**Hand-over after the visit: a tracked robot that washes solar panels**

The customer cleans solar farms and builds and repairs its own field equipment. It wants a radio-controlled robot that drives over the glass on tracks, because crews on ladders are slow and sometimes hurt. Crews will replace worn parts themselves, so bought parts should be catalogue items.

**Work**
- Wash a strip at least 1.0 m wide in both directions of travel, with no track marks left.
- Drive at 20 m/min or more, also up wet glass at 25 degrees.
- Cross clamps and frame edges up to 10 mm high.
- Average pressure under the tracks: 10 kPa at most.

**Size**
- Standing on its tracks: 1.6 m long, 1.4 m wide and 450 mm high at most, to suit the vans.
- Four people lift it onto the array: 85 kg at most.

**Supplies**
- 24 V battery, 2.5 hours at a mean of 300 W, changed on site without tools.
- Water at up to 4 bar from a garden hose with a G1/2 fitting, no more than 750 L/h. The hose may drag with 200 N.

**Safety and surroundings**
- A safety line is clipped on. Its anchorage must take 4.5 kN along or across the robot.
- It must stop and hold on the slope when power or radio fails, and have a stop button on board.
- IP65, full sun, air up to 40 °C.

**Numbers**
Sixty a year. It is a middle-priced product: cost counts, but a robot that fails on a roof costs the customer more.

The maker is a small sheet-metal and machining workshop. Sixty a year won't pay for moulds or dies. Its everyday lathe takes 1,000 mm; longer work waits for the one long-bed machine.

The designer's answer:

**1. What slope and glass demand**

I size at the brief's limit of 85 kg. On 25 degrees the weight pulls back with 85 × 9.81 × sin 25 = 352 N. With 200 N of hose drag, each track must pull 276 N. That needs a friction of 552 / 756 = 0.73 on wet glass, so the tread is soft rubber of 45 Shore A. Grip remains the first thing to test; if it falls short, the tread's rubber and cuts must change.

A track bears on 560 × 100 mm. Two of them give 834 N / 0.112 m² = 7.4 kPa.

**2. A brush across each end**

One brush between the tracks would leave two unwashed bands. One brush at the front would be lighter, but the tracks would mark the washed glass. With a brush at each end, one always follows the tracks. Each sweeps 1,112 mm; the belts' outer edges are 900 mm apart.

**3. One track unit and one brush unit, each built twice**

The second of each is the first after half a turn about the robot's middle, so the shop makes and the crew stocks one kind; only the plugs on the motors' leads differ by side. Two 35 × 2 mm stainless tubes join the tracks. A welded frame would need a large jig and make a track hard to replace; these tubes are bolted. With all 85 kg at mid-span, each tube sees 417 N × 672 / 4 = 70 N m, or 43 MPa.

Four people lift the robot by stainless bow handles on the tracks' outer plates, two a side. The bars on the tray are a long reach over the tracks, and the handles on the hoods swing up to their stops before they lift; these serve to lift off the central unit or a brush unit. With 350 N on one bow handle, each 12 mm leg sees 175 N × 49 mm = 8.6 N m, or 54 MPa at its thread. The bars on the two sides are 1,026 mm apart, so with all 85 kg at mid-span a lift by them puts 417 N × 1,026 / 4 = 107 N m on each cross tube, or 66 MPa; 304 yields at about 215. A brush motor's bracket stays 58 mm away even with its unit right up. The two hands on a side are at most 450 mm apart, which is close for two people.

**4. Torque into the belt, belt pull kept off the gearbox**

The belt is a T10, 100 wide, on 36-tooth wheels: 360 mm per turn. A 200 W gear motor gives 75 rpm, so 27 m/min. It needs 276 N × 0.0573 m = 15.8 N m against 22 rated and 40 peak.

The gearbox shaft is 14 mm across and only 30 long, too short for a 70 mm wheel. The wheel therefore has its own shaft in two 6004 bearings, 147 mm apart, and a coupling brings only torque. The weakest section is the 14 mm seat: over the 11 mm left by its keyway, 40 N m gives 153 MPa in shear. Stainless 304 yields at about 124 MPa in shear, so the shaft is stainless 420, with about 200 even annealed.

Three rollers carry the lower run. A guide rib, 10 wide in 11 mm grooves, keeps the belt on across a slope. It needs 19 mm of idler travel to pass over the wheels; the slot gives 22.

**5. Brushes that ride over clamps**

A fixed brush can't yield to a step, and a powered lift adds an actuator and its control. Each brush unit instead hangs on two pivots and rests by its weight on two depth screws. It can rise 70 mm. One turn of both screws sets the brush by 134 / 27.6 = 4.9 mm, which also takes up bristle wear.

Acetal skids stand 17 mm over the glass with the bristles 10 deep. At the lower stop only 2 mm remain, and the sloped skid must then lift the unit over a clamp.

**6. Brush drive within 1.4 m**

A motor in line with each brush, on opposite sides as two equal units require, would make the robot 2 × (600 + 127) = 1,454 mm wide. I fold the motor back beside the hood and drive through a 1:1 toothed belt: 1,264 mm.

The roller is a 25 mm square tube with no middle bearing, so no bare band is left. Under about 5 kg it sags 5 × 49 × 1170³ / (384 × 193,000 × 16,300) = 0.3 mm. The hood's ribs stand 2 mm outside the bristles.

**7. A safety line on a sheet-metal body**

The central unit is a folded tray, two folded uprights and a top plate. An eye on an upright alone would fail: 4.5 kN × 0.25 m = 1,130 N m on a section of 220 × 3² / 6 = 330 mm³ is over 3,000 MPa. The eye therefore screws into a 20 mm aluminium strut that leads the pull along the robot into the tray. A 10 mm mast is to take it across; the mast, its screws and the tray's wall are still to be worked out. I estimate 115 MPa at the strut's knee, where 6061-T6 yields at about 276, to be proved by a pull test.

**8. Water, power and stopping**

- **Water:** a swivel on top feeds a double valve and two spray pipes. Twelve nozzles of 0.8 L/min at 3 bar use 665 L/h at 4 bar. A 400 mm pipe arm keeps the hose off the body. With 200 N pulling 15 degrees below the arm, its thread root sees 20 N m, or 71 MPa. Straight down, as at the array's edge, it would see 77 N m, or 275 MPa, and yield: a shorter or stouter arm has still to be drawn.
- **Battery:** 24 V × 35 Ah = 840 Wh. It stands on the tray, held by two pins and a star knob.
- **Heat:** the drivers sit on an 8 mm aluminium plate against the right upright. 57 W over 2.0 W/K puts the box 28 K above the air.
- **Stopping:** the stop button and the receiver's safety relay are in series with the contactor's coil and the brakes. Either one cuts the drives and closes the track motors' spring brakes.
- **Leads:** supply, tracks, brushes, valves and stop button each have their own connector size, so these can't be mixed up. The two track plugs, or the two brush plugs, share a size, and swapped track plugs would make the robot drive the wrong way. Each of these therefore has two keys, 100 degrees apart on one of the pair and 140 on the other. In the wrong brush socket the second key stands 3.8 mm from the middle of its 2.2 mm slot, and in a track socket further still. A spare motor needs the plug for its side. The brush leads arch over the tracks and are tied to the cross tubes.

**Making sixty a year**

- Track plates: 10 mm 6061-T6, laser-cut, drilled, milled where parts locate, and anodised.
- Tray, uprights, hoods and ribs: 5052-H32, laser-cut and folded, with an inner radius of one thickness. The hood's three folds are all 50 degrees.
- Wheels: turned 6061-T6, hobbed and grooved.
- Shafts, axles, necks and hubs: turned, with bearing seats to standard fits.
- Spray pipes: 1,180 mm long, so their ends are faced on the long-bed lathe. The brush tubes, 1,092 mm, wait for it too, to have their ends reamed.
- Bought: belts, gear motors, bearings, brush segments, battery, enclosure, drivers, valve, swivel and nozzles.

**Assembly and service**

1. Build drive, idler and rollers on the inner plate. Draw the idler back, slip on the belt, push the idler out again, then add spacers and the outer plate with its handles. The tie screws under the handles need an angled key.
2. Join both tracks with the cross tubes.
3. Build the central unit on its tray and screw it to the saddles.
4. Rivet the hoods, put in the rollers, close the ends and fit the brush drives.
5. Bolt the stop pads to the inner plates and push the brush units over them; fit pivots and stop pins.
6. Connect hoses and cables, then fit battery and hose arm.

To change bristles, take off the screw, end plate and circlip at the end away from the drive; the belt stays on. To change the battery, swing the hose arm aside, take off plug and knob, slide the pack toward the far track and lift it out.

**Check against the brief**

| Target | Verdict |
|---|---|
| 1.0 m strip, both directions | Met: 1,112 mm |
| No track marks | To be tested; the rear brush covers both tracks |
| 20 m/min | Met: 27 m/min at rated speed |
| Wet 25 degree slope | Torque suffices; grip to be tested |
| 10 mm clamps | To be tested: track plates clear by 13 mm and skids by 17, but worn brushes must ride over on their skids |
| 10 kPa average | Met: 7.4 kPa at 85 kg |
| 1.6 × 1.4 × 0.45 m | Met: 1,404 × 1,264 × 397 mm |
| 85 kg, four people | Estimated at 69 kg; a full tally may come nearer 77, so weigh the first. Four carrying handles are on the tracks' outer plates, two a side; whether two people have room enough there is to be tested |
| 2.5 h at 300 W | Met with a new pack: 2.8 h, which leaves about a tenth for ageing, so replace it below 750 Wh; the real mean load is to be measured |
| Battery without tools | Met |
| 4 bar, G1/2, 750 L/h | Met: 665 L/h |
| 200 N hose drag | Arm 71 MPa at 15 degrees, but too weak for a steep pull; swivel to be tested |
| 4.5 kN safety line | To be worked out across, and tested |
| Stop and hold | Circuit provides it; brake holding to be tested |
| IP65 | To be tested, above all at the box's back gasket |
| 40 °C in sun | To be tested: about 68 °C in the box, and the drives slow at 70; 3 W more would do it, so the sun's share, taken as 10 W, must be worked out |
| Middle price | Not costed; parts and shop hours must be priced before release |
| Catalogue parts | Not shown: the treaded belt, brush segments, gear motors, battery pack and other special bought parts still need suppliers' order numbers |

Two more weak spots stay open. A brush doesn't follow a downward step beyond its set depth; the customer has yet to say how deep its steps are. The brush leads hang free over the tracks and could be snagged; they need a guide, not yet drawn.

A third is worse: there is no edge sensor, so the operator must watch the edge. Sensors looking down between the tracks' ends and the brushes must stop the tracks in time, yet let a brush reach the panel's edge. Whether they fit beside the brush arms and leave room to brake on wet glass must be tried, and gaps between panels mustn't trip them.

I have still to draw these sensors into the model below, and won't release it without them.

design.py (build123d, millimetres) builds the pieces and their assembly, and ends with product, the parts list, where each made piece names the folder of its shop programs. Its other words: bodies: what moves as one, the first standing still; joins: how the copies of a body hold; joints: a tree, each at 0 in the pose drawn; stops: copies that meet at the end of a range; couples: gears, screws, belts and cables; rolls: how it runs on the floor; cables: drawn only; order: each copy with the way it comes from, and how far; show: about six seconds of the product at work; along: threaded on before the wire is fixed; yearly: how many are made in a year; spec: the ratings, loads, sizes and flows of such a product; drives: what moves each axis. Part 1 of 5:

FILE: design.py
"""Tracked solar panel cleaning robot: two track units, two brush units and a central unit."""
import functools
import math

from build123d import *


# ---------------------------------------------------------------- track unit
AXLE_HEIGHT = 72  # also the belt's outer radius on the wheels
WHEEL_X = 280
TRACK_MID = 400  # from the robot's middle to the belt's
PLATE_T, PLATE_R = 10, 59
PLATE_GAP = 108
INNER_FACE = TRACK_MID - PLATE_GAP / 2 - PLATE_T
OUTER_FACE = TRACK_MID + PLATE_GAP / 2 + PLATE_T
NOSE_FROM, NOSE_X, NOSE_TOP, NOSE_BOTTOM = 265, 428, 4, -56  # tapered ends of the inner plate
WINDOWS = [(13, 100), (126, 172)]
WINDOW_H, WINDOW_R = 62, 8
TENSION = 10  # the idler slides so far each way
SLACK = 22  # and so far back with outer plate and spacers off; the belt's guide asks 19 to pass over the wheels
BELT_W, BELT_PITCH, WHEEL_TEETH = 100, 10, 36  # T10
PITCH_R = WHEEL_TEETH * BELT_PITCH / (2 * math.pi)
BELT_TEETH = WHEEL_TEETH + 4 * WHEEL_X // BELT_PITCH
BELT_LAND, BELT_TOOTH_H, BELT_TOOTH_ROOT, BELT_TOOTH_TIP = 1, 2.5, 5.3, 3.5
GUIDE_W, GUIDE_H = 10, 6
TREAD_T, TREAD_CUT, TREAD_CUT_STEP = 6, 4, 40
TREAD_SLITS, TREAD_SLIT = 12, 0.3  # the same cuts, closed up on the straight runs
WHEEL_W, WHEEL_D = 70, 112.6
TOOTH_MODULE, TOOTH_ANGLE, TOOTH_SHIFT, TOOTH_PLAY = 3, 14.5, 1, 0.9  # the hob setting that gives the gap for a T10 tooth
WHEEL_GROOVE_W, WHEEL_GROOVE_D = 11, 99
WHEEL_HOLES, IDLER_HOLES = (6, 25, 64), (8, 18, 72)  # lightening holes: count, diameter, pitch circle
ROLLER_XS, ROLLER_D, ROLLER_L, ROLLER_BORE, ROLLER_GROOVE_D = (-113, 0, 113), 36, 90, 20, 27
ROLLER_Y = ROLLER_D / 2 - (PITCH_R - BELT_LAND - BELT_TOOTH_H)
TIE_XS, TIE_Y, TIE_D = (-171, -57, 57, 171), 42, 12
AXLE_SHOULDER_D, BAR_THREAD = 15, 12
BEARING, ROLLER_BEARING = (20, 42, 12, 27), (12, 28, 8, 17.1)  # bore, outside, width, inner ring of 6004 and 6001
SHAFT_D, SEAT_D, BEARING_W, _ = BEARING
COLLAR_D, WHEEL_SEAT, STUB_D, SHAFT_THREAD, SHAFT_END = 27, 22, 14, 12, 102
END_WASHER_D, END_WASHER = 26, 5
WHEEL_KEY, COUPLING_KEY, MOTOR_KEY = (6, 50, 3.5), (5, 22, 3), (5, 25, 3)  # DIN 6885: width, length, depth in the shaft
HUB_KEYWAY = {6: 2.8, 5: 2.3}  # DIN 6885: depth in the hub
HUB_D, HUB_FLANGE, HUB_BOSS, HUB_H, HUB_PCD = 78, 6, 52, 19, 62
PILOT_D, PILOT_L, HUB_BORE, SEAT_RELIEF, SEAT_Z = 36, 4, 30, 36, 3
PILOT_SLOT = PILOT_D + 0.2
RING_GROOVE, SHAFT_GROOVE, AXLE_GROOVE = (44.5, 1.85), (19, 1.3), (11.5, 1.1)  # DIN 472 for 42, DIN 471 for 20 and 12
END_FLOAT = 1  # the hub's bearing locates each drive shaft; the inner one's outer ring can slide so far in its seat
NECK_L, NECK_D, NECK_BOSS, NECK_BOSS_L, NECK_PCD, NECK_THREAD = 80, 52, 64, 18, 54, 12
GEARBOX, GEARBOX_L, GEARBOX_PCD, GEARBOX_PILOT = 60, 50, 70, 50  # 60 mm planetary flange
CARRIER = (30, 6, 15)  # the planet carrier keeps each output shaft in its gearbox: diameter, width, depth
GEARBOX_SHAFT, MOTOR_KEY_Z, TRACK_COLLAR, BRUSH_COLLAR = 30, 14, 3, 5  # length and key from the collar of each output shaft
NECK_FLANGE, NECK_FLANGE_D = 8, 82
MOTOR_FRAME, MOTOR_CAP, TRACK_MOTOR_L, BRAKE_L = 60, 12, 110, 34  # all four motors have the 60 mm square frame
TERMINAL_CAP, TERMINAL_CAP_AT = (24, 12), 28
COUPLING_D, COUPLING_SEAT, COUPLING_GAP = 30, 24, 3  # the gap to the gearbox's collar takes up what plates and spacers stray
IDLER_COLLAR, IDLER_STUD, IDLER_THREAD = (30, 14), 30, 22  # the fixed axle is clamped square to the inner plate; both bearings are in the wheel
IDLER_SQUARE = (7, 5)  # a spanner holds the axle here while its nuts are turned
SLIDER, SLIDER_R = 78, 12
JACK_BLOCK, JACK_PITCH, JACK_L, JACK_THREAD = (12, 34, 14), 22, 65, 7.4
JACK_GAPS = (SLACK + 2, TENSION + 2)  # from the inner and the outer block to what its screw pushes
JACK_LEAN, JACK_DROP = 12, 18  # both jack screws pass under the spacer, and a key reaches them through the end windows
INNER_JACK = Pos(-WHEEL_X, 0) * Rot(0, 0, -JACK_LEAN) * Pos(IDLER_COLLAR[0] / 2 + JACK_GAPS[0] + JACK_BLOCK[0] / 2, 0)
OUTER_JACK = Pos(-WHEEL_X + SLIDER / 2 + JACK_GAPS[1] + JACK_BLOCK[0] / 2, -JACK_DROP)
SPACER_D, SPACER_PILOT, SPACER_SOCKET = 22, 16, 4.5
CARRY_PITCH, CARRY_D, CARRY_H, CARRY_BEND, CARRY_AT = 160, 12, 55, 18, (200, 46)  # carrying handles, two on each outer plate, clear of hubs and frame bolts

# ---------------------------------------------------------------- chassis and central unit
TUBE_X, TUBE_D, TUBE_WALL = 195, 35, 2
PLUG_COLLAR, PLUG_INSERT = 6, 20
LOCATOR_D, LOCATOR_L, LOCATOR_OUT, CLOCK_R = 4, 10, 4.5, 12.5  # dowels that clock the cross tubes and the stop pads
TUBE_L = 2 * (INNER_FACE - PLUG_COLLAR)
SADDLE_Y, SADDLE_W, SADDLE_L, SADDLE_TOP, SADDLE_BOTTOM = 180, 48, 100, 35, 32
SADDLE_SCREWS, SADDLE_THREAD, DOWEL_D, DOWEL_L = (27, 74), 14.5, 6, 24
PINCH_Y, PINCH_PITCH, SLIT, SADDLE_BORE = -25, 50, 2, TUBE_D + 0.1
LEAD_D, LEAD_TIE = 7, 286  # each brush motor's lead is tied to a cross tube here
SHEET, THIN = 3, 2  # every bend has an inner radius of one thickness
ADJUST, CORNER_R = 2, 6  # slots that take up what the bends stray; corners that a hand meets
FLOOR, TRAY_WALL_X, TRAY_X, TRAY_Y, TRAY_LIP = 28, 165, 225, 230, 28
TRAY_TOP = AXLE_HEIGHT + SADDLE_TOP + SHEET
DRAIN, DRAIN_AT = (130, 30), (50, 205)
JOINER_AT, JOINER_PITCH = (-90, -182), 30
HANDLE_Y, POST_D, POST_H, GRAB_D, GRAB_Z = 112, 22, 44, 14, 34
POST_CAP = (20, 2)
POST_PEG = (10, 2)  # the cap is pressed into the post
DECK, DECK_T = 255, 4  # top and thickness of the top plate
DECK_OUTLINE = [(-130, 150), (-22, 150), (30, 80), (58, 80), (138, 178), (148, 0)]
DECK_RADII = [3, 12, 10, 10, 19, 400]
DECK_WINDOWS = [[(-20, 102), (22, 45)], [(70, 45), (112, 100)]]
DECK_SCREWS = {"left": [(-118, 27)], "right": [(124, 92), (124, 127)]}
SPARE_HOLES = [(-101, 56), (-36, 10)]
LEFT_X, LEFT_TOP, LEFT_FOOT, LEFT_HALF = -140, 35, 21, (110, 170)
RIGHT_X, RIGHT_TOP, RIGHT_FOOT, RIGHT_HALF = 149, 37, 33, (65, 138)
FLARE = (205, 232)  # heights between which the uprights widen
FOOT_SCREWS = {"left": (-152, 80), "right": (128, 45)}
INLET_X, BLOCK, BLOCK_CORNER, BLOCK_SCREWS, BLOCK_THREAD = -70, (52, 70, 35), 6, (34, 52), 11
G12, G38 = (20.955, 1.814), (16.662, 1.337)  # ISO 228 G1/2 and G3/8: diameter, pitch
VALVE, VALVE_DROP, VALVE_PORT_X, WATER_HOLE = (70, 40, 30), 32, 20, 37
SEAL_ID, SEAL_WEB, SEAL_OD, SEAL_T, SEAL_LIP, SEAL_HEX = 21.54, 24.07, 28.58, 2.49, 0.37, 30  # bonded seal G1/2 and the hexagon on it
GROMMET, CABLE_GROMMET, GROMMET_LIP = (16, 22), (26, 32), 2  # bore and hole; a track plug passes the larger
CABLE_PASSAGE_AT = (58, 220)
SWIVEL_D, SWIVEL_NECK, SWIVEL_BODY, SWIVEL_HEAD, SWIVEL_PORT = 54, 18, 54, 96, 78
SWIVEL_SPIGOT, CAP_PEG = (36, 8), (12, 6)
SWIVEL_AIM, SWIVEL_FLATS, SWIVEL_SCREWS = 65, 46, (18, 20)
HOSE_ARM, HOSE_ARM_THREAD, HOSE_ARM_IN, HOSE_ARM_NUT = (21.3, 2.6), 22, 14, (27, 6)  # 1/2 inch pipe: diameter, wall
HOSE_ARM_L, HOSE_COUPLER = 400, (27, 34)  # the arm keeps the garden hose off the central unit
# The safety line is clipped to a swivel eye on the top plate. A fall of 0.5 m, stopped in 0.1 m, pulls with 4.5 kN:
# a strut leads that along the robot into the tray's right corner (115 MPa at its knee), a mast leads it across into the tray's left wall
EYE_AT, EYE_BOLT, EYE_THREAD = (-114, 136), 25, 20
EYE_COLLAR, EYE_JOURNAL, EYE_HEAD, EYE_RING = (26, 2, 12), 14, (18, 4), (25, 11, 27)  # ring: bore, section, height of its middle
STRUT_T, STRUT_LANE, STRUT_KNEE, STRUT_DEPTH, STRUT_FOOT = 20, (187, 205), (-12, 230), 35, (108, 120, 88)  # it bridges the battery's way out
STRUT_SCREWS, STRUT_THREAD, STRUT_TAB, TAB_PLAY = (122, 146), 15, (52, 76), 0.25  # screws in the floor take the pull, a tab in the wall the lift
MAST_T, MAST_HEAD, MAST_FOOT, MAST_EDGE = 10, ((94, EYE_AT[1]), (197, 232)), ((0, 120), (48, 76)), 12  # rows of M8 screws: y, z
MAST_PACKER = (66, 60)
MAST_WAIST, MAST_WING = 160, (276, 163, 215)  # the wing carries the stop button: its end, foot and top
MAST_WINDOWS = [[(40, 96), (112, 96), (112, 156)], [(165, 180), (230, 180), (230, 205), (165, 220)]]
STOP_AT, STOP_BOX, STOP_SCREWS = (254, 218), (44, 44, 56), 30  # the stop button faces up, level with the top plate and under the safety line
BATTERY, BATTERY_FRONT = (122, 176, 153), -120  # its length lets it out between top plate and far track
BATTERY_AT = (LEFT_X + SHEET + BATTERY[0] / 2, BATTERY_FRONT + BATTERY[1] / 2)
BATTERY_PLUG_AT, BATTERY_SOCKET, BATTERY_ELBOW = (38, -44), 12, (28, 30)
SUPPLY_D, POLE_PITCH = 12, 10  # the battery's cable has two cores of 6 mm2
BATTERY_GRIP, BATTERY_GRIP_AT = (22, 116, 19), (-10, 22)
KNOB_AT, KNOB_D, KNOB_H, KNOB_HUB, KNOB_STUD = (50, 122), 32, 21, (12, 10), 12  # DIN 6336 star knob M6 in the pack's side
ANGLE_H, ANGLE_FOOT, ANGLE_HOLE, ANGLE_PITCH = 26, 28, 17, 50
PIN_PITCH, PIN_D, PIN_L, PIN_NOSE = 90, 10, 12, (1, 3)  # two pins are screwed to the angle, bear on it with their whole ends, and enter the pack
BOX, BOX_Z, BOX_BASE, BOX_WALL = (240, 180, 110), 126, 65, 3
BOX_MOUNT, BOX_POSTS, BOX_BOSS, BOX_WINDOW = (100, 160), (220, 160), 11, (200, 140)
LID_RECESS, LID_SEAT = 17, 10  # the lid's screws stand in its recessed corners, on washers
PANEL, PANEL_T, PANEL_THREAD = (236, 176), 8, 5.8  # the mounting plate is the box's back, and lies on the right upright
GASKET_T, GASKET_GAP, INSERT_D = 3, 2, 8  # the collars of ten inserts let the sponge be squeezed by a third: 0.8 kN, 80 N on each
BOX_BACK = PANEL_T + GASKET_GAP
CONNECTORS = {  # each kind of circuit has a size of its own, and keys tell the two tracks or brushes apart: coupling thread; wall, height over the box's middle, distance from its back
    "Supply": (25, [(1, 22, 46)]),
    "Near track": (20, [(1, -4, 26)]),
    "Far track": (20, [(-1, 56, 46)]),
    "Left brush": (16, [(1, -22, 47)]),
    "Right brush": (16, [(-1, 27, 46)]),
    "Stop": (14, [(-1, 46, 19)]),
    "Valve": (12, [(1, -38, 19)]),
}
PLUG_KEYS = {"Near track": (0, 100), "Far track": (0, 140), "Left brush": (0, 100), "Right brush": (0, 140)}  # degrees: plugs of one size can't be swapped
BOARD, BOARD_AT, BOARD_HOLES, BOARD_LIFT = (96, 80, 1.6), (0, -29), (86, 70), 10
MODULES = {  # size, pitch of the two M3 screws, places on the mounting plate
    "Track driver": ((40, 52, 22), 45, [Pos(76, 11), Pos(-76, 11)]),
    "Brush driver": ((40, 52, 18), 45, [Pos(76, -43), Pos(-76, -43)]),
    "Control fuse": ((14, 56, 20), 49, [Pos(-45, 41)]),
    "Fuse holder": ((28, 84, 28), 77, [Pos(55, 55) * Rot(0, 0, 90)]),
    "Contactor": ((40, 56, 50), 49, [Pos(-13, 41)]),
    "Receiver": ((34, 30, 12), 23, [Pos(-76, 54)]),
}
BUSBAR, BUSBAR_COVER, BUSBAR_LIFT = (124, 84, 39), (84, 52), 30  # six-way fuse block with a negative bus, on pillars over the board
BUSBAR_LEDGE, BUSBAR_WAYS, BUSBAR_PITCH, BUSBAR_ROW, BUSBAR_STUD = 14, 6, 13, 35, 53  # twelve screw terminals in two rows, and a stud at each end
BOARD_PLUGS = {  # pin 1 of each connector on the board
    "supply": (28, 33), "coil": (14, 33), "stop": (-6, 33), "valves": (-26, 33), "receiver": (-41, 24),
    "near track": (41, 17), "left brush": (41, -4), "far track": (-41, 6), "right brush": (-41, -12),
    "near brake": (22, -33), "far brake": (-26, -33),
}

# ---------------------------------------------------------------- brush unit, about the brush's axis
BRUSH_X, BRUSH_D = 548, 160
PIVOT_X, PIVOT_HEIGHT, LIFT = 414, 45, (-10, 35)
STOP_R, STOP_ANGLE, STOP_D, STOP_SLOT = 28, 170, 8, 8.5  # each arm's stop pin runs in a curved slot of its pad
STOP_THREAD, STOP_PITCH, STOP_HEAD = 10, 1, (17, 6)
DEPTH_SCREW_L, DEPTH_TURNS = 30, 5  # the stop pins rest against these screws; one turn sets the brush by 5
HOOD_END, HOOD_SEAM, HOOD_GAP, MID_RIB = 597, 337, 5, 174
HOOD_START, FACETS, FOLD = (-104, -50), (99, 82, 107, 74), 50
HOOD_WINDOWS, HOOD_WINDOW_W, HOOD_WINDOW_R = [(0, 160), (242, 74), (473, 110)], 52, 10
HOOD_SLOT, HOOD_SLOT_AT = (22, 12), (52, 560)
RIB_FLANGE, RIB_SETBACK, RIVET_BACK, RIVET_IN, RIVET_HOLE = 22, 8, 14, 16, 4.1
RIB_R = BRUSH_D / 2 + 2  # the ribs stand clear of the bristles
RIBS = [(MID_RIB, -1), (HOOD_SEAM, -1), (HOOD_SEAM, 1)]  # back of the web, way of the flanges
END_PLATE_FOOT = [(79, 11), (49, -20), (30, -46), (-62, -54), (-84, -46)]
SKID = [(-86, -39), (-86, -49), (-64, -58), (33, -50), (50, -26), (24, -26), (16, -39)]  # clears flat glass even at the lower stop
SKID_RADII, SKID_T, SKID_SCREWS = [3, 3, 20, 15, 3, 3, 5], 5, [(-50, -46), (30, -35)]
PAD, PAD_T, PAD_LEAD_IN = (-54, -25, 14, 32), 10, 2
PAD_BOLT, PAD_DOWEL, SIGHT_HOLE = (-42, 0), (0, 22), (-26, 15)  # from the pivot
BUSH_D, BUSH_L, BUSH_FLANGE, SIDE_PLAY = 14, 6, (20, 1), 0.5
ARM_FACE = INNER_FACE + PLATE_T + PAD_T + SIDE_PLAY + BUSH_FLANGE[1]
ARM_T, ARM_TOP, ARM_BOTTOM, ARM_FROM, ARM_TAIL = 5, 45, -15, -29, (-42, -6, 18)
ARM_GUSSET, ARM_FLANGE, ARM_SCREWS = (28, 64), 68, ((-5, 21), (24, 56))
BACKING = (-8, 73, 9)  # the plate behind each arm, from the seam rib's row of holes: start, end, start of its packer
BACKING_FOOT, BACKING_H = 1, 90  # above the hood's lower edge
PIVOT_D, PIVOT_HEAD, PIVOT_PLAY, PIVOT_L, PIVOT_THREAD = 12, (19, 6), 1, 41, 16
PIVOT_SHOULDER = PAD_T + SIDE_PLAY + BUSH_L + PIVOT_PLAY
STRAP_Z, STRAP_W, STRAP_FROM, STRAP_END = 384.5, 45, 26, 96
STRAP_SCREWS, CLIP_SCREW = [(2, 49), (2, 88), (3, 22)], (3, 63)  # facet, place along it
CLIP_W, CLIP_T, CLIP_LINER, CLIP_HOLE_X, CLIP_END = 12, 0.8, 1.5, 19, 25
PIPE_D, PIPE_WALL, PIPE_END, PIPE_THREAD = 22, 3.5, 590, 15
NOZZLES, NOZZLE_PITCH, NOZZLE_HOLE = 6, 184, 6
NOZZLE_AIM = -35  # the fans are still 250 wide with the bristles 10 deep
HANDLE_AT, HANDLE_RISE, HANDLE_LEAN = 60, 38, 44
CORE, CORE_WALL, CORE_END = 25, 2, 546  # square tube in the brush
SPIGOT_D, SPIGOT_L, SPIGOT_PRESS = 22, 40, 0.03  # each stub is pressed into an end of the tube that is reamed clear of its seam, and welded
STUB_JOURNAL, STUB_END, STUB_THREAD = 596, 632, 16  # the drive stub's steps, from the brush's middle; the idle stub's thread
STUB_GROOVE, STUB_WASHER = (23.9, 1.3), (8.4, 24, 2)  # DIN 471 for 25 and ISO 7093 for M8
BRUSH_PLAY = 4  # room at each circlip for the segments' PP cores, which grow along the steel tube in the heat
BRISTLE_END, BRUSH_CORE_D, TUFTS, TUFT_PITCH, TUFT_TWIST = 556, 50, 18, 21, 7
HUB_FACE = HOOD_END - SHEET
PULLEY_TEETH, PULLEY_PITCH, DRIVE_BELT_TEETH, DRIVE_BELT_W = 30, 5, 85, 15  # HTD 5M
MOTOR_X = (DRIVE_BELT_TEETH - PULLEY_TEETH) * PULLEY_PITCH / 2
PULLEY_Z, PULLEY_HUB, PULLEY_FLANGE, PULLEY_FACE = 604, 8, 1.5, 17
BRUSH_GEAR_D, BRUSH_GEAR_L, BRUSH_MOTOR_L, BRUSH_PCD, BRUSH_PILOT, BRUSH_GLAND = 56, 48, 76, 44, 32, 80
MOTOR_COVER, MOTOR_SCREW_PCD = (52, 3), 62
BRACKET, BRACKET_GUSSET = (-33, -36, 82, 29), (27, 18, 68)  # web; end of the top flange and its two heights
BRACKET_SCREWS, BRACKET_SLOT = (-74, 17), 6
STAY, STAY_AT, STAY_PITCH, STAY_THREAD = (30, 36, 10), (17, 44), 22, 10  # ties the top flange to the hood; its bolt, from the motor's axis and the web

CLEAR = {3: 3.4, 4: 4.5, 5: 5.5, 6: 6.6, 8: 8.5, 10: 10.5}
PITCH = {3: 0.5, 4: 0.7, 5: 0.8, 6: 1, 8: 1.25, 10: 1.5, 12: 1.75}
CLINCH = {4: (5.4, 7.9), 5: (6.4, 8.7)}  # self-clinching nuts: hole, body
CLINCH_HOLE, LEAD_IN, SLIP = CLINCH[5][0], 0.5, 0.05
JOURNAL = SHAFT_D + 0.01  # k6
ROLLER_JOURNAL = ROLLER_BEARING[0] - 0.01  # g6: the inner rings stand still and slide on, between shoulder and circlip; only the outer ones are pressed
OUTER_JOURNAL = SHAFT_D - 0.01  # h6: a nut or screw clamps these rings, and they come off by hand
HOUSING, IDLER_HOUSING, ROLLER_HOUSING = SEAT_D + 0.01, SEAT_D - 0.02, ROLLER_BEARING[1] - 0.02  # H7, N7, N7
BOTH = (1, -1)
STANDING = (Align.CENTER, Align.CENTER, Align.MIN)
HANGING = (Align.CENTER, Align.CENTER, Align.MAX)
TURN = Rot(0, 180, 0)


# ================================================================ shared geometry
def polar(r, degrees):
    return r * math.cos(math.radians(degrees)), r * math.sin(math.radians(degrees))


def circle_of(pcd, count=4, start=0):
    return [polar(pcd / 2, start + 360 * k / count) for k in range(count)]


def corners(size, at=(0, 0)):
    return [(at[0] + i * size[0] / 2, at[1] + j * size[1] / 2) for i in BOTH for j in BOTH]


def either_side(points):
    return [(x, s * y) for x, y in points for s in BOTH]


def facing(origin, z_dir, x_dir=(1, 0, 0)):
    return Plane(origin=origin, x_dir=x_dir, z_dir=z_dir).location


def stepped(z, *steps, bore=False):
    """(r, z) along a turned face from z upward through steps of (diameter, to z), with a lead-in on each outer corner."""
    way, line = (1 if bore else -1), []
    for k, (d, to) in enumerate(steps):
        r = d / 2
        free = [n < 0 or n == len(steps) or (steps[n][0] - d) * way >= 2 * LEAD_IN for n in (k - 1, k + 1)]
        line += [(r + way * LEAD_IN, z), (r, z + LEAD_IN)] if free[0] else [(r, z)]
        line += [(r, to - LEAD_IN), (r + way * LEAD_IN, to)] if free[1] else [(r, to)]
        z = to
    return [p for k, p in enumerate(line) if k == 0 or math.dist(p, line[k - 1]) > 1e-6]


def half_section(outside, inside=None):
    inside = inside or [(0, outside[0][1]), (0, outside[-1][1])]
    with BuildSketch(Plane.XZ) as section:
        Polygon(*outside, *inside[::-1], align=None)
    return section.sketch


def ring_section(d_in, d_out, z, width):
    return half_section([(d_out / 2, z), (d_out / 2, z + width)], [(d_in / 2, z), (d_in / 2, z + width)])


def inset(points, depth):
    """A polyline moved to its right."""
    ways = [(Vector(b) - Vector(a)).normalized() for a, b in zip(points, points[1:])]
    sides = [Vector(w.Y, -w.X) for w in ways]
    moved = [Vector(p) + (a + b) * (depth / (1 + a.dot(b))) for p, a, b in zip(points, sides[:1] + sides, sides + sides[-1:])]
    return [(p.X, p.Y) for p in moved]


def rounded(points, radii):
    with BuildSketch() as outline:
        Polygon(*points, align=None)
        for point, r in zip(points, radii):
            if r:
                fillet(outline.vertices().sort_by_distance(point)[0], r)
    return outline.sketch


def folded(points, t):
    """Section of a folded sheet that lies to the right of a polyline."""
    right = [(b[0] - a[0]) * (c[1] - b[1]) < (b[1] - a[1]) * (c[0] - b[0]) for a, b, c in zip(points, points[1:], points[2:])]
    skin, back = [0, *(2 * t if r else t for r in right), 0], [0, *(t if r else 2 * t for r in right), 0]
    return rounded([*points, *inset(points, t)[::-1]], skin + back[::-1])


def flange(a, b, heights, t):
    """A flange folded up from the edge a to b of a web that lies to its right, from z = 0 to t."""
    edge = Vector(b) - Vector(a)
    way = edge.normalized()
    out = Vector(-way.Y, way.X)
    with BuildPart() as leg:
        with BuildSketch(Plane(origin=Vector(a), x_dir=out, z_dir=way)):
            with Locations((0, 2 * t)):
                Circle(2 * t)
                Circle(t, mode=Mode.SUBTRACT)
            Rectangle(2 * t, 2 * t, align=Align.MIN, mode=Mode.INTERSECT)
        extrude(amount=edge.length)
        with BuildSketch(Plane(origin=Vector(a) + out * 2 * t, x_dir=way, z_dir=-out)):
            Polygon((0, 2 * t), (edge.length, 2 * t), (edge.length, heights[1]), (0, heights[0]), align=None)
        extrude(amount=t)
    return leg.part


def blind_hole(d, depth):
    """A hole that goes down from z = 0 and ends in a drill's point."""
    with BuildPart() as hole:
        revolve(half_section([(0, -depth - 0.18 * d), (d / 2, -depth), (d / 2, 0)], [(0, 0)]), Axis.Z)
    return hole.part


def tapped(d, thread, flat=False):
    """A thread that goes down from z = 0, with its core hole running on below it."""
    core, deep = d - PITCH[d], thread + 1.7 * PITCH[d]
    with BuildPart() as hole:
        Cylinder(d / 2, thread, align=HANGING)
        if flat:
            Cylinder(core / 2, deep, align=HANGING)
        else:
            add(blind_hole(core, deep))
    return hole.part


def key_place(shaft_d, key, z):
    """Floor of a keyway on the +x side of a shaft along z."""
    return facing((shaft_d / 2 - key[2], 0, z), (1, 0, 0), (0, 0, 1))


def keyway(shaft_d, key, z):
    with BuildPart() as slot:
        with BuildSketch(Plane(key_place(shaft_d, key, z))):
            SlotOverall(key[1], key[0])
        extrude(amount=key[0])
    return slot.part


def hub_keyway(bore, width):
    with BuildSketch() as slot:
        Rectangle(bore / 2 + HUB_KEYWAY[width], width, align=(Align.MIN, Align.CENTER))
    return slot.sketch


HOOD = [HOOD_START]  # outer skin, from the inner wall over the top to the outer edge
for _k, _length in enumerate(FACETS):
    HOOD.append(tuple(a + b for a, b in zip(HOOD[-1], polar(_length, 90 - FOLD * _k))))


def on_hood(facet, along, z=0, lift=0):
    """A place on the hood's skin: x runs along the facet, z points out of it."""
    way, out = Vector(polar(1, 90 - FOLD * facet)), Vector(polar(1, 180 - FOLD * facet))
    return facing(Vector(*HOOD[facet], z) + way * along + out * lift, out, way)


RIVET_ROW = [(k, s) for k, length in enumerate(FACETS) for s in (RIVET_IN, length - RIVET_IN)]
SEAM_RIVETS = [polar((RIB_R + math.hypot(x, y)) / 2, math.degrees(math.atan2(y, x))) for x, y in inset(HOOD, 3 * THIN)[1:4]]
PIVOT = (PIVOT_X - BRUSH_X, PIVOT_HEIGHT - BRUSH_D / 2)
ARM_HOLES = [(0, PIVOT[1] + y - HOOD_START[1], ARM_FACE + z) for y in ARM_SCREWS[0] for z in ARM_SCREWS[1]]
NOZZLE_ZS = [(k - (NOZZLES - 1) / 2) * NOZZLE_PITCH for k in range(NOZZLES)]
BAR_HOLES = [(x, TIE_Y) for x in TIE_XS] + [(x, ROLLER_Y) for x in ROLLER_XS]
TUBE_HOLES = [(s * TUBE_X, 0) for s in BOTH]
CARRY_ENDS = [(s * CARRY_PITCH / 2, 0) for s in BOTH]
CARRY_HOLES = [(s * CARRY_AT[0] + x, CARRY_AT[1]) for s in BOTH for x, _ in CARRY_ENDS]
STOP_PIN_AT = polar(STOP_R, STOP_ANGLE)
CLOCK_HOLE = (TUBE_X, CLOCK_R)
NECK_HOLES = [(WHEEL_X + x, y) for x, y in circle_of(NECK_PCD)]
HUB_HOLES = [(WHEEL_X + x, y) for x, y in circle_of(HUB_PCD)]


def at_pivots(*points):
    """Places on the inner plate, given from a pivot."""
    return [(s * (PIVOT_X + x), PIVOT_HEIGHT - AXLE_HEIGHT + y) for s in BOTH for x, y in points]


INNER_HOLES = {CLEAR[5]: BAR_HOLES + NECK_HOLES, CLEAR[8]: at_pivots((0, 0), PAD_BOLT, SIGHT_HOLE), LOCATOR_D + 0.1: [CLOCK_HOLE]}


def jack_holes(place=Pos()):
    return [tuple((place * Pos(0, s * JACK_PITCH / 2)).position)[:2] for s in BOTH]


# ================================================================ track unit
def plate_windows():
    with BuildSketch() as windows:
        for a, b in WINDOWS:
            with Locations(*[(s * (a + b) / 2, 0) for s in BOTH]):
                RectangleRounded(b - a, WINDOW_H, WINDOW_R)
    return windows.sketch


def pilot_edges(plate):
    return [e for e in plate.edges().filter_by(GeomType.CIRCLE)
            if e.is_closed and round(2 * e.radius, 2) in (PILOT_D, SPACER_PILOT) and round(e.arc_center.Z, 2) in (0, PLATE_T)]


def inner_plate_blank():
    nose = [(NOSE_FROM, PLATE_R), (NOSE_X, NOSE_TOP), (NOSE_X, NOSE_BOTTOM), (NOSE_FROM, -PLATE_R)]
    with BuildSketch() as blank:
        add(rounded(nose + [(-x, y) for x, y in nose[::-1]], [60, 10, 10, 0, 0, 10, 10, 60]))
        add(plate_windows(), mode=Mode.SUBTRACT)
        with Locations((-WHEEL_X + (SLACK - TENSION) / 2, 0)):
            SlotCenterToCenter(SLACK + TENSION, CLEAR[10], mode=Mode.SUBTRACT)
    return blank.sketch


def make_inner_plate():
    with BuildPart() as plate:
        extrude(inner_plate_blank(), PLATE_T)
        for d, places in ((PILOT_D, [(WHEEL_X, 0)]), (SPACER_PILOT, TUBE_HOLES), *INNER_HOLES.items()):
            with Locations(*places):
                Hole(d / 2)
        with Locations(*[(x, y, PLATE_T) for x, y in at_pivots(PAD_DOWEL)]):
            add(blind_hole(LOCATOR_D + 0.1, LOCATOR_OUT + 1), mode=Mode.SUBTRACT)
        with Locations(*[(x, y, PLATE_T) for x, y in jack_holes(INNER_JACK)]):
            add(tapped(5, JACK_THREAD, flat=True), mode=Mode.SUBTRACT)
        chamfer(pilot_edges(plate), LEAD_IN)
    return plate.part


def outer_plate_blank():
    with BuildSketch() as blank:
        SlotCenterToCenter(2 * WHEEL_X, 2 * PLATE_R)
        add(plate_windows(), mode=Mode.SUBTRACT)
    return blank.sketch


def make_outer_plate():
    with BuildPart() as plate:
        extrude(outer_plate_blank(), PLATE_T)
        with BuildSketch():  # the idler's hub and its screws slide in these
            with Locations((-WHEEL_X, 0)):
                SlotCenterToCenter(2 * TENSION, PILOT_SLOT)
                with PolarLocations(HUB_PCD / 2, 4, rotate=False):
                    SlotCenterToCenter(2 * TENSION, CLEAR[5])
        extrude(amount=PLATE_T, mode=Mode.SUBTRACT)
        for d, places in ((PILOT_D, [(WHEEL_X, 0)]), (CLEAR[10], TUBE_HOLES), (CLEAR[5], BAR_HOLES), (5, HUB_HOLES), (CLEAR[6], CARRY_HOLES)):
            with Locations(*places):
                Hole(d / 2)
        with Locations(*TUBE_HOLES):
            Cylinder(SPACER_PILOT / 2, SPACER_SOCKET, align=STANDING, mode=Mode.SUBTRACT)
        with Locations(*[Pos(x, y) * TURN for x, y in jack_holes(OUTER_JACK)]):
            add(tapped(5, JACK_THREAD, flat=True), mode=Mode.SUBTRACT)
        chamfer(pilot_edges(plate), LEAD_IN)
    return plate.part


WHEEL_RIM = stepped(-WHEEL_W / 2, (WHEEL_D, WHEEL_W / 2))
WHEEL_BORE = stepped(-WHEEL_W / 2, (WHEEL_SEAT, WHEEL_W / 2), bore=True)
IDLER_SEAT = WHEEL_W / 2 - BEARING_W
IDLER_BORE = stepped(-WHEEL_W / 2, (IDLER_HOUSING, -IDLER_SEAT), (SEAT_RELIEF, IDLER_SEAT), (IDLER_HOUSING, WHEEL_W / 2), bore=True)


def tooth_gap():
    angle, rolling = math.radians(TOOTH_ANGLE), TOOTH_MODULE * WHEEL_TEETH / 2
    width = TOOTH_MODULE * (math.pi / 2 - 2 * TOOTH_SHIFT * math.tan(angle)) + TOOTH_PLAY
    root = rolling + TOOTH_MODULE * (TOOTH_SHIFT - 1.25)

    def flank(r, side):
        a = math.acos(rolling * math.cos(angle) / r)
        half = width / (2 * rolling) + math.tan(a) - a - math.tan(angle) + angle
        return r * math.cos(half), side * r * math.sin(half)

    radii = (root, (root + PITCH_R) / 2, PITCH_R)
    with BuildSketch() as gap:
        with BuildLine():
            for side in BOTH:
                ThreePointArc(*[flank(r, side) for r in radii])
            for r in radii[::2]:
                ThreePointArc(flank(r, 1), (r, 0), flank(r, -1))
        make_face()
    return gap.sketch


def lightening(holes):
    count, _, pcd = holes
    return circle_of(pcd, count, 180 / count)


def toothed_wheel(bore, holes):
    with BuildPart() as wheel:
        revolve(half_section(WHEEL_RIM, bore), Axis.Z)
        revolve(ring_section(WHEEL_GROOVE_D, WHEEL_D + 2, -WHEEL_GROOVE_W / 2, WHEEL_GROOVE_W), Axis.Z, mode=Mode.SUBTRACT)
        with BuildSketch():
            with PolarLocations(0, WHEEL_TEETH):
                add(tooth_gap())
            with Locations(*lightening(holes)):
                Circle(holes[1] / 2)
        extrude(amount=WHEEL_W, both=True, mode=Mode.SUBTRACT)
    return wheel.part


def make_track_wheel():
    with BuildPart() as wheel:
        add(toothed_wheel(WHEEL_BORE, WHEEL_HOLES))
        extrude(hub_keyway(WHEEL_SEAT, WHEEL_KEY[0]), WHEEL_W, both=True, mode=Mode.SUBTRACT)
    return wheel.part


def make_idler_wheel():
    """Both seats lie in one piece, so no setting of the jack screws cocks one bearing against the other."""
    return toothed_wheel(IDLER_BORE, IDLER_HOLES)


OUTER_BEARING = OUTER_FACE + SEAT_Z - TRACK_MID  # places along the shafts, from the belt's middle
NECK_BEARING = INNER_FACE - SEAT_Z - END_FLOAT - BEARING_W - TRACK_MID
COUPLING_END = NECK_BEARING - 4
COUPLING_L = TRACK_MID + COUPLING_END - (INNER_FACE - NECK_L + TRACK_COLLAR) - COUPLING_GAP
THREAD_FROM = OUTER_BEARING + BEARING_W - LEAD_IN
THREAD_RELIEF = (9.4, 3.5)
DRIVE_SHAFT_PROFILE = stepped(COUPLING_END - COUPLING_SEAT, (STUB_D - 0.02, COUPLING_END), (JOURNAL, NECK_BEARING + BEARING_W), (COLLAR_D, -WHEEL_W / 2),
                              (WHEEL_SEAT - 0.02, WHEEL_W / 2 - 1), (OUTER_JOURNAL, THREAD_FROM), (SHAFT_THREAD, SHAFT_END))  # the wheel slides on
COUPLING_KEY_Z = COUPLING_END - COUPLING_SEAT / 2
IDLER_SPACER_L = 2 * IDLER_SEAT
IDLER_STACK = WHEEL_W / 2 + IDLER_SPACER_L  # the nut clamps a spacer, both inner rings and the spacer between them against the collar
IDLER_THREAD_FROM = IDLER_STACK - LEAD_IN
IDLER_FOOT = -PLATE_GAP / 2 - IDLER_STUD
IDLER_AXLE_PROFILE = stepped(IDLER_FOOT, (10, -PLATE_GAP / 2), (IDLER_COLLAR[0], IDLER_COLLAR[1] - PLATE_GAP / 2), (COLLAR_D, -WHEEL_W / 2),
                             (OUTER_JOURNAL, IDLER_THREAD_FROM), (SHAFT_THREAD, IDLER_THREAD_FROM + SHAFT_END - THREAD_FROM))


def wheel_shaft(profile, thread_from):
    with BuildPart() as shaft:
        revolve(half_section(profile), Axis.Z)
        revolve(ring_section(THREAD_RELIEF[0], SHAFT_THREAD + 1, thread_from, THREAD_RELIEF[1]), Axis.Z, mode=Mode.SUBTRACT)
    return shaft.part


def make_idler_axle():
    """Stands still. The inner jack screw tensions the belt and the stud's nut sets the axle square; the hub then follows it and props its outer end."""
    flats, long = IDLER_SQUARE
    with BuildPart() as axle:
        add(wheel_shaft(IDLER_AXLE_PROFILE, IDLER_THREAD_FROM))
        with BuildSketch(Plane.XY.offset(IDLER_FOOT)):
            Circle(IDLER_COLLAR[0] / 2)
            Rectangle(flats, flats, mode=Mode.SUBTRACT)
        extrude(amount=long, mode=Mode.SUBTRACT)
    return axle.part


def make_drive_shaft():
    with BuildPart() as shaft:
        add(wheel_shaft(DRIVE_SHAFT_PROFILE, THREAD_FROM))
        revolve(ring_section(SHAFT_GROOVE[0], SHAFT_D + 1, NECK_BEARING - SHAFT_GROOVE[1], SHAFT_GROOVE[1]), Axis.Z, mode=Mode.SUBTRACT)
        add(keyway(WHEEL_SEAT, WHEEL_KEY, 0), mode=Mode.SUBTRACT)
        add(keyway(STUB_D, COUPLING_KEY, COUPLING_KEY_Z), mode=Mode.SUBTRACT)
    return shaft.part


SLEEVE_L = OUTER_BEARING - WHEEL_W / 2
SLEEVE_PROFILE = stepped(0, (COLLAR_D, SLEEVE_L)), stepped(0, (SHAFT_D + 0.2, SLEEVE_L), bore=True)


def make_wheel_sleeve():
    with BuildPart() as sleeve:
        revolve(half_section(*SLEEVE_PROFILE), Axis.Z)
    return sleeve.part


IDLER_SPACER_PROFILE = stepped(0, (COLLAR_D, IDLER_SPACER_L)), stepped(0, (SHAFT_D + SLIP, IDLER_SPACER_L), bore=True)


def make_idler_spacer():
    with BuildPart() as spacer:
        revolve(half_section(*IDLER_SPACER_PROFILE), Axis.Z)
    return spacer.part


END_WASHER_PROFILE = stepped(0, (END_WASHER_D, END_WASHER)), stepped(0, (SHAFT_THREAD + 0.5, END_WASHER), bore=True)


def make_shaft_washer():
    with BuildPart() as washer:
        revolve(half_section(*END_WASHER_PROFILE), Axis.Z)
    return washer.part


COUPLING_PROFILE = stepped(0, (COUPLING_D, COUPLING_L)), stepped(0, (STUB_D, COUPLING_L), bore=True)
COUPLING_SCREW = facing((COUPLING_D / 2, 0, COUPLING_L - COUPLING_SEAT / 2), (1, 0, 0), (0, 0, 1))  # over the drive shaft's key


def make_coupling():
    with BuildPart() as coupling:
        revolve(half_section(*COUPLING_PROFILE), Axis.Z)
        extrude(hub_keyway(STUB_D, COUPLING_KEY[0]), COUPLING_L, mode=Mode.SUBTRACT)
        with Locations(COUPLING_SCREW):
            Hole(5 / 2, COUPLING_D / 2)
    return coupling.part


SEAT_STEPS = [(HUB_BORE, SEAT_Z - 1), (SEAT_RELIEF, SEAT_Z)]
HUB_PROFILE = (stepped(-PILOT_L, (PILOT_D - SLIP, 0), (HUB_D, HUB_FLANGE), (HUB_BOSS, HUB_H)),
               stepped(-PILOT_L, *SEAT_STEPS, (HOUSING, HUB_H), bore=True))


def make_hub():
    with BuildPart() as hub:
        revolve(half_section(*HUB_PROFILE), Axis.Z)
        revolve(ring_section(SEAT_D - 1, RING_GROOVE[0], SEAT_Z + BEARING_W, RING_GROOVE[1]), Axis.Z, mode=Mode.SUBTRACT)
        with Locations(*circle_of(HUB_PCD)):
            Hole(CLEAR[5] / 2)
    return hub.part


IDLER_HUB_BORE = COLLAR_D + 2 * SLIP
IDLER_HUB_PROFILE = (HUB_PROFILE[0], stepped(-PILOT_L, (HUB_BORE, SEAT_Z), (IDLER_HUB_BORE, SEAT_Z + BEARING_W), (SEAT_D, HUB_H), bore=True))


def make_idler_hub():
    """The outer spacer slides in its short bore, which takes half a degree of lean."""
    with BuildPart() as hub:
        revolve(half_section(*IDLER_HUB_PROFILE), Axis.Z)
        with Locations(*circle_of(HUB_PCD)):
            Hole(CLEAR[5] / 2)
    return hub.part


NECK_PROFILE = (stepped(-PILOT_L, (PILOT_D - SLIP, 0), (NECK_BOSS, NECK_BOSS_L), (NECK_FLANGE_D, NECK_L)),
                stepped(-PILOT_L, *SEAT_STEPS, (HOUSING, SEAT_Z + BEARING_W + 2 * END_FLOAT), (SEAT_D + 1, NECK_L - PILOT_L), (GEARBOX_PILOT, NECK_L), bore=True))
NECK_WAIST = NECK_L - NECK_FLANGE - NECK_BOSS_L


def make_motor_neck():
    with BuildPart() as neck:
        revolve(half_section(*NECK_PROFILE), Axis.Z)
        revolve(ring_section(NECK_D, NECK_FLANGE_D + 2, NECK_BOSS_L, NECK_WAIST), Axis.Z, mode=Mode.SUBTRACT)
        with BuildSketch(Plane.XY.offset(NECK_L)):
            Circle(NECK_FLANGE_D)
            Rectangle(GEARBOX, GEARBOX, mode=Mode.SUBTRACT)
            with Locations(*circle_of(GEARBOX_PCD, 4, 45)):
                Circle(CLEAR[5] / 2)
        extrude(amount=-NECK_FLANGE, mode=Mode.SUBTRACT)
        with Locations(*[Pos(x, y) * TURN for x, y in circle_of(NECK_PCD)]):
            add(tapped(5, NECK_THREAD), mode=Mode.SUBTRACT)
    return neck.part


def slider_blank():
    with BuildSketch() as blank:
        RectangleRounded(SLIDER, SLIDER, SLIDER_R)
        Circle(HUB_BORE / 2, mode=Mode.SUBTRACT)
    return blank.sketch


def make_slider():
    with BuildPart() as slider:
        extrude(slider_blank(), PLATE_T)
        with Locations(*circle_of(HUB_PCD)):
            Hole(5 / 2)
    return slider.part


def make_jack_block():
    with BuildPart() as block:
        Box(*JACK_BLOCK, align=STANDING)
        with Locations(*jack_holes()):
            Hole(CLEAR[5] / 2)
        with Locations(facing((0, 0, JACK_BLOCK[2] / 2), (1, 0, 0), (0, 1, 0))):
            Hole(6 / 2)
    return block.part


SPACER_END = PLATE_GAP / 2 + PILOT_L
SPACER_PROFILE = (stepped(-SPACER_END, (SPACER_PILOT - SLIP, -PLATE_GAP / 2), (SPACER_D, PLATE_GAP / 2), (SPACER_PILOT - SLIP, SPACER_END)),
                  [(CLEAR[10] / 2, -SPACER_END), (CLEAR[10] / 2, SPACER_END)])


def make_spacer():
    with BuildPart() as spacer:
        revolve(half_section(*SPACER_PROFILE), Axis.Z)
    return spacer.part


def make_carrying_handle():
    s, h, r = CARRY_PITCH / 2, CARRY_H - CARRY_D / 2, CARRY_BEND
    with BuildPart() as handle:
        with BuildLine(Plane.XZ) as path:
            Line((-s, 0), (-s, h - r))
            CenterArc((r - s, h - r), r, 180, -90)
            Line((r - s, h), (s - r, h))
            CenterArc((s - r, h - r), r, 90, -90)
            Line((s, h - r), (s, 0))
        with BuildSketch():
            with Locations((-s, 0)):
                Circle(CARRY_D / 2)
        sweep(path=path.line)
        with Locations(*CARRY_ENDS):
            Hole(6 / 2, 12)
    return handle.part


ROLLER_SEAT = ROLLER_L / 2 - ROLLER_BEARING[2]
TIE_PROFILE = stepped(-PLATE_GAP / 2, (TIE_D, PLATE_GAP / 2))
AXLE_PROFILE = stepped(-PLATE_GAP / 2, (ROLLER_JOURNAL, -ROLLER_SEAT), (AXLE_SHOULDER_D, ROLLER_SEAT), (ROLLER_JOURNAL, PLATE_GAP / 2))


def tapped_bar(profile):
    with BuildPart() as bar:
        revolve(half_section(profile), Axis.Z)
        with Locations(Pos(0, 0, PLATE_GAP / 2), TURN * Pos(0, 0, PLATE_GAP / 2)):
            add(tapped(5, BAR_THREAD), mode=Mode.SUBTRACT)
    return bar.part


def make_tie_bar():
    return tapped_bar(TIE_PROFILE)


def make_roller_axle():
    with BuildPart() as axle:
        add(tapped_bar(AXLE_PROFILE))
        for z in (ROLLER_L / 2, -ROLLER_L / 2 - AXLE_GROOVE[1]):
            revolve(ring_section(AXLE_GROOVE[0], AXLE_SHOULDER_D, z, AXLE_GROOVE[1]), Axis.Z, mode=Mode.SUBTRACT)
    return axle.part


ROLLER_PROFILE = (stepped(-ROLLER_L / 2, (ROLLER_D, ROLLER_L / 2)),
                  stepped(-ROLLER_L / 2, (ROLLER_HOUSING, -ROLLER_SEAT), (ROLLER_BORE, ROLLER_SEAT), (ROLLER_HOUSING, ROLLER_L / 2), bore=True))


def make_road_roller():
    with BuildPart() as roller:
        revolve(half_section(*ROLLER_PROFILE), Axis.Z)
        revolve(ring_section(ROLLER_GROOVE_D, ROLLER_D + 2, -WHEEL_GROOVE_W / 2, WHEEL_GROOVE_W), Axis.Z, mode=Mode.SUBTRACT)
    return roller.part


def round_loop(s, h, r, centres):
    """The point s along a belt on two equal wheels, clockwise from the top of the one at the origin, h outside the pitch line."""
    half = centres + math.pi * r
    lap, s = divmod(s, half)
    a = max(s - centres, 0) / r
    x, y = min(s, centres) + (r + h) * math.sin(a), (r + h) * math.cos(a)
    return (centres - x, -y) if lap % 2 else (x, y)

def make_track_belt():
    low = -BELT_LAND - BELT_TOOTH_H
    tooth = [(-BELT_TOOTH_ROOT / 2, -BELT_LAND), (-BELT_TOOTH_TIP / 2, low), (BELT_TOOTH_TIP / 2, low), (BELT_TOOTH_ROOT / 2, -BELT_LAND)]
    inside = [round_loop(k * BELT_PITCH + u, h, PITCH_R, 2 * WHEEL_X) for k in range(BELT_TEETH) for u, h in tooth]
    with BuildPart() as belt:
        with BuildSketch():
            SlotCenterToCenter(2 * WHEEL_X, 2 * (PITCH_R + BELT_LAND))
            Polygon(*[(x - WHEEL_X, y) for x, y in inside], align=None, mode=Mode.SUBTRACT)
        extrude(amount=BELT_W / 2, both=True)
        with BuildSketch():  # the guide that keeps it on the wheels
            SlotCenterToCenter(2 * WHEEL_X, 2 * PITCH_R)
            SlotCenterToCenter(2 * WHEEL_X, 2 * (PITCH_R - BELT_LAND - GUIDE_H), mode=Mode.SUBTRACT)
        extrude(amount=GUIDE_W / 2, both=True)
    return belt.part


def make_track_cushion():
    with BuildPart() as cushion:
        with BuildSketch():
            SlotCenterToCenter(2 * WHEEL_X, 2 * (AXLE_HEIGHT - TREAD_T))
            SlotCenterToCenter(2 * WHEEL_X, 2 * (PITCH_R + BELT_LAND), mode=Mode.SUBTRACT)
        extrude(amount=BELT_W / 2, both=True)
    return cushion.part


def make_track_tread():
    with BuildPart() as tread:
        with BuildSketch():
            SlotCenterToCenter(2 * WHEEL_X, 2 * AXLE_HEIGHT)
            SlotCenterToCenter(2 * WHEEL_X, 2 * (AXLE_HEIGHT - TREAD_T), mode=Mode.SUBTRACT)
            with Locations(*[Rot(0, 0, end) * Pos(WHEEL_X, 0) * Rot(0, 0, k * TREAD_CUT_STEP) * Pos(AXLE_HEIGHT, 0) for end in (0, 180) for k in range(-2, 3)]):
                Polygon((1 - TREAD_T, -1), (1, -TREAD_CUT / 2), (1, TREAD_CUT / 2), (1 - TREAD_T, 1), align=None, mode=Mode.SUBTRACT)  # the cross cuts gape on the wheels
            with GridLocations(2 * WHEEL_X / TREAD_SLITS, 2 * AXLE_HEIGHT, TREAD_SLITS - 1, 2):
                Rectangle(TREAD_SLIT, 2 * (TREAD_T - 1), mode=Mode.SUBTRACT)
        extrude(amount=BELT_W / 2, both=True)
    return tread.part


def carrier_room():
    d, width, depth = CARRIER
    return half_section([(d / 2 + 0.1, -depth - 0.1), (d / 2 + 0.1, width - depth + 0.1), (17.2 / 2, width - depth + 0.1), (17.2 / 2, depth)])


def make_track_gearbox():
    with BuildPart() as gearbox:
        with BuildSketch():
            RectangleRounded(GEARBOX, GEARBOX, 4)
        extrude(amount=-GEARBOX_L)
        chamfer(gearbox.edges().group_by(Axis.Z)[0], 1)
        Cylinder((GEARBOX_PILOT - SLIP) / 2, TRACK_COLLAR, align=STANDING)
        revolve(carrier_room(), Axis.Z, mode=Mode.SUBTRACT)
        with Locations(*circle_of(GEARBOX_PCD, 4, 45)):
            Hole(5 / 2, 12)
    return gearbox.part


def motor_case(front, length, seams):
    """A square frame that hangs from z = -front; seams are the joints of its caps, from there."""
    with BuildPart() as case:
        with BuildSketch(Plane.XY.offset(-front)) as frame:
            Rectangle(MOTOR_FRAME, MOTOR_FRAME)
            chamfer(frame.vertices(), 7)
        extrude(amount=-length)
        chamfer(case.edges().group_by(Axis.Z)[0], 1.5)
        with BuildSketch(*[Plane.XY.offset(-front - z) for z in seams]):
            Circle(MOTOR_FRAME)
            add(offset(frame.sketch_local, -0.5, kind=Kind.INTERSECTION, mode=Mode.PRIVATE), mode=Mode.SUBTRACT)
        extrude(amount=-0.8, mode=Mode.SUBTRACT)
    return case.part


def make_track_motor():
    with BuildPart() as motor:
        add(motor_case(GEARBOX_L, TRACK_MOTOR_L, (MOTOR_CAP, TRACK_MOTOR_L - BRAKE_L)))
        with BuildSketch(Plane.XY.offset(-GEARBOX_L - TRACK_MOTOR_L)):
            with Locations((0, 14)):
                RegularPolygon(8, 6, major_radius=False)  # cable gland
        extrude(amount=-14)
        with BuildSketch(facing((0, 0, -GEARBOX_L - TERMINAL_CAP_AT), (0, 1, 0))):  # cap over the terminals
            Circle(TERMINAL_CAP[0] / 2)
        extrude(amount=MOTOR_FRAME / 2 + TERMINAL_CAP[1])
        fillet(motor.edges().group_by(Axis.Y)[-1], 3)
    return motor.part


def motor_shaft(collar):
    d, width, depth = CARRIER
    with BuildPart() as shaft:
        revolve(half_section(stepped(-depth, (d, width - depth), (17, collar), (STUB_D - 0.02, collar + GEARBOX_SHAFT))), Axis.Z)
        add(keyway(STUB_D, MOTOR_KEY, collar + MOTOR_KEY_Z), mode=Mode.SUBTRACT)
    return shaft.part


def make_track_motor_shaft():
    return motor_shaft(TRACK_COLLAR)


# ================================================================ chassis
TUBE_DOWELS = [facing((0, TUBE_D / 2, s * SADDLE_Y), (0, 1, 0)) for s in BOTH]


def make_cross_tube():
    with BuildPart() as tube:
        with BuildSketch():
            Circle(TUBE_D / 2)
            Circle(TUBE_D / 2 - TUBE_WALL, mode=Mode.SUBTRACT)
        extrude(amount=TUBE_L / 2, both=True)
        with Locations(*TUBE_DOWELS):
            Hole(DOWEL_D / 2 + 0.05, 2 * TUBE_WALL)
    return tube.part


PLUG_END = -PLUG_COLLAR - PLUG_INSERT
PLUG_PROFILE = stepped(PLUG_END, (TUBE_D - 2 * TUBE_WALL - 0.2, -PLUG_COLLAR), (TUBE_D - 0.2, 0), (SPACER_PILOT - SLIP, PILOT_L))


def make_tube_plug():
    with BuildPart() as plug:
        revolve(half_section(PLUG_PROFILE), Axis.Z)
        Hole(10 / 2)
        with Locations((0, CLOCK_R)):
            add(blind_hole(LOCATOR_D, LOCATOR_L - LOCATOR_OUT + 0.5), mode=Mode.SUBTRACT)
    return plug.part


def on_saddle(x, z):
    return facing((x, SADDLE_TOP, z), (0, 1, 0))


PINCH = [facing((SADDLE_W / 2, PINCH_Y, s * PINCH_PITCH / 2), (1, 0, 0), (0, 1, 0)) for s in BOTH]


def make_saddle():
    with BuildPart() as saddle:
        with BuildSketch():
            with Locations((0, (SADDLE_TOP - SADDLE_BOTTOM) / 2)):
                Rectangle(SADDLE_W, SADDLE_TOP + SADDLE_BOTTOM)
            Circle(SADDLE_BORE / 2, mode=Mode.SUBTRACT)
            Rectangle(SLIT, SADDLE_BOTTOM, align=(Align.CENTER, Align.MAX), mode=Mode.SUBTRACT)
        extrude(amount=SADDLE_L / 2, both=True)
        with Locations(*[on_saddle(x, z) for x, z in corners(SADDLE_SCREWS)]):
            add(tapped(6, SADDLE_THREAD), mode=Mode.SUBTRACT)
        with Locations(on_saddle(0, 0)):
            Hole(DOWEL_D / 2, SADDLE_TOP)  # one dowel locates the saddle on the tube, and the tray on the saddle
        with Locations(*PINCH):
            Hole(6 / 2)
            Cylinder(CLEAR[6] / 2, SADDLE_W / 2, align=HANGING, mode=Mode.SUBTRACT)
        with Locations(Pos(0, 0, SADDLE_L / 2), TURN * Pos(0, 0, SADDLE_L / 2)):
            Cone(SADDLE_BORE / 2 - LEAD_IN, SADDLE_BORE / 2 + LEAD_IN, 2 * LEAD_IN, align=HANGING, mode=Mode.SUBTRACT)
    return saddle.part


LEAD_LIFT = (TUBE_D + LEAD_D) / 2


def make_cable_tie():
    """Closed round a cross tube and the lead that lies on it."""
    touch = 90 - math.degrees(math.acos((TUBE_D - LEAD_D) / 2 / LEAD_LIFT))
    with BuildPart() as tie:
        for t, mode in ((1.3, Mode.ADD), (0, Mode.SUBTRACT)):
            low, (x, y) = polar(TUBE_D / 2 + t, touch), polar(LEAD_D / 2 + t, touch)
            with BuildSketch():
                Circle(TUBE_D / 2 + t)
                with Locations((0, LEAD_LIFT)):
                    Circle(LEAD_D / 2 + t)
                Polygon(low, (x, y + LEAD_LIFT), (-x, y + LEAD_LIFT), (-low[0], low[1]), align=None)
            extrude(amount=4.8 / 2, both=True, mode=mode)
        with Locations((0, -TUBE_D / 2 - 3.5)):
            Box(8, 5.6, 7.9)
    return tie.part


# ================================================================ central unit
SADDLES = corners((2 * TUBE_X, 2 * SADDLE_Y))
TRAY_SCREWS = [p for at in SADDLES for p in corners(SADDLE_SCREWS, at)]
POSTS = corners((2 * TUBE_X, 2 * HANDLE_Y))
ANGLE_SCREWS = [(BATTERY_AT[0] + s * ANGLE_PITCH / 2, BATTERY_FRONT - ANGLE_HOLE) for s in BOTH]
FLOOR_SCREWS = either_side(FOOT_SCREWS.values())
JOINER_SCREWS = [(JOINER_AT[0] + s * JOINER_PITCH / 2, JOINER_AT[1]) for s in BOTH]

MAST_HEAD_HOLES, MAST_FOOT_HOLES = ([(y, z) for y in ys for z in zs] for ys, zs in (MAST_HEAD, MAST_FOOT))
MAST_PLACE = facing((-TRAY_WALL_X, 0, 0), (1, 0, 0), (0, 1, 0))
MAST_WALL_SCREWS = [MAST_PLACE * Pos(y, z, -SHEET) * TURN for y, z in MAST_FOOT_HOLES]
STRUT_PLACE = facing((0, EYE_AT[1] + STRUT_T / 2, 0), (0, -1, 0))
STRUT_FOOT_HOLES = [facing((x, FLOOR, STRUT_T / 2), (0, -1, 0)) for x in STRUT_SCREWS]
STRUT_FOOT_SCREWS = [STRUT_PLACE * hole * Pos(0, 0, SHEET) for hole in STRUT_FOOT_HOLES]


def make_tray():
    side = [(TRAY_WALL_X, FLOOR), (TRAY_WALL_X, TRAY_TOP), (TRAY_X, TRAY_TOP), (TRAY_X, TRAY_TOP - TRAY_LIP)]
    with BuildPart() as tray:
        with BuildSketch(Plane.XZ):
            add(folded([(-x, z) for x, z in side[::-1]] + side, SHEET))
        extrude(amount=TRAY_Y, both=True)
        with BuildSketch():
            for d, places in ((CLEAR[6], POSTS), (CLEAR[5], FLOOR_SCREWS), (CLINCH_HOLE, ANGLE_SCREWS), (CLEAR[4], JOINER_SCREWS)):
                with Locations(*places):
                    Circle(d / 2)
            for d, places in ((CLEAR[6], TRAY_SCREWS), (DOWEL_D + 0.3, SADDLES)):  # holes on the right ledge, slots on the left
                with Locations(*[p for p in places if p[0] > 0]):
                    Circle(d / 2)
                with Locations(*[p for p in places if p[0] < 0]):
                    SlotCenterToCenter(ADJUST, d)
            with Locations(*either_side([DRAIN_AT])):
                SlotOverall(*DRAIN)
            with Locations(BATTERY_AT):
                RectangleRounded(BATTERY[0] - 50, BATTERY[1] - 70, 15)
        extrude(amount=TRAY_TOP, mode=Mode.SUBTRACT)
        with Locations(*MAST_WALL_SCREWS, *STRUT_FOOT_SCREWS):
            Hole(CLEAR[8] / 2, SHEET)
        with BuildSketch(facing((TRAY_WALL_X, EYE_AT[1], sum(STRUT_TAB) / 2), (1, 0, 0), (0, 1, 0))):
            Rectangle(STRUT_T + 4 * TAB_PLAY, STRUT_TAB[1] - STRUT_TAB[0] + 2 * TAB_PLAY)
        extrude(amount=SHEET, mode=Mode.SUBTRACT)
    return tray.part
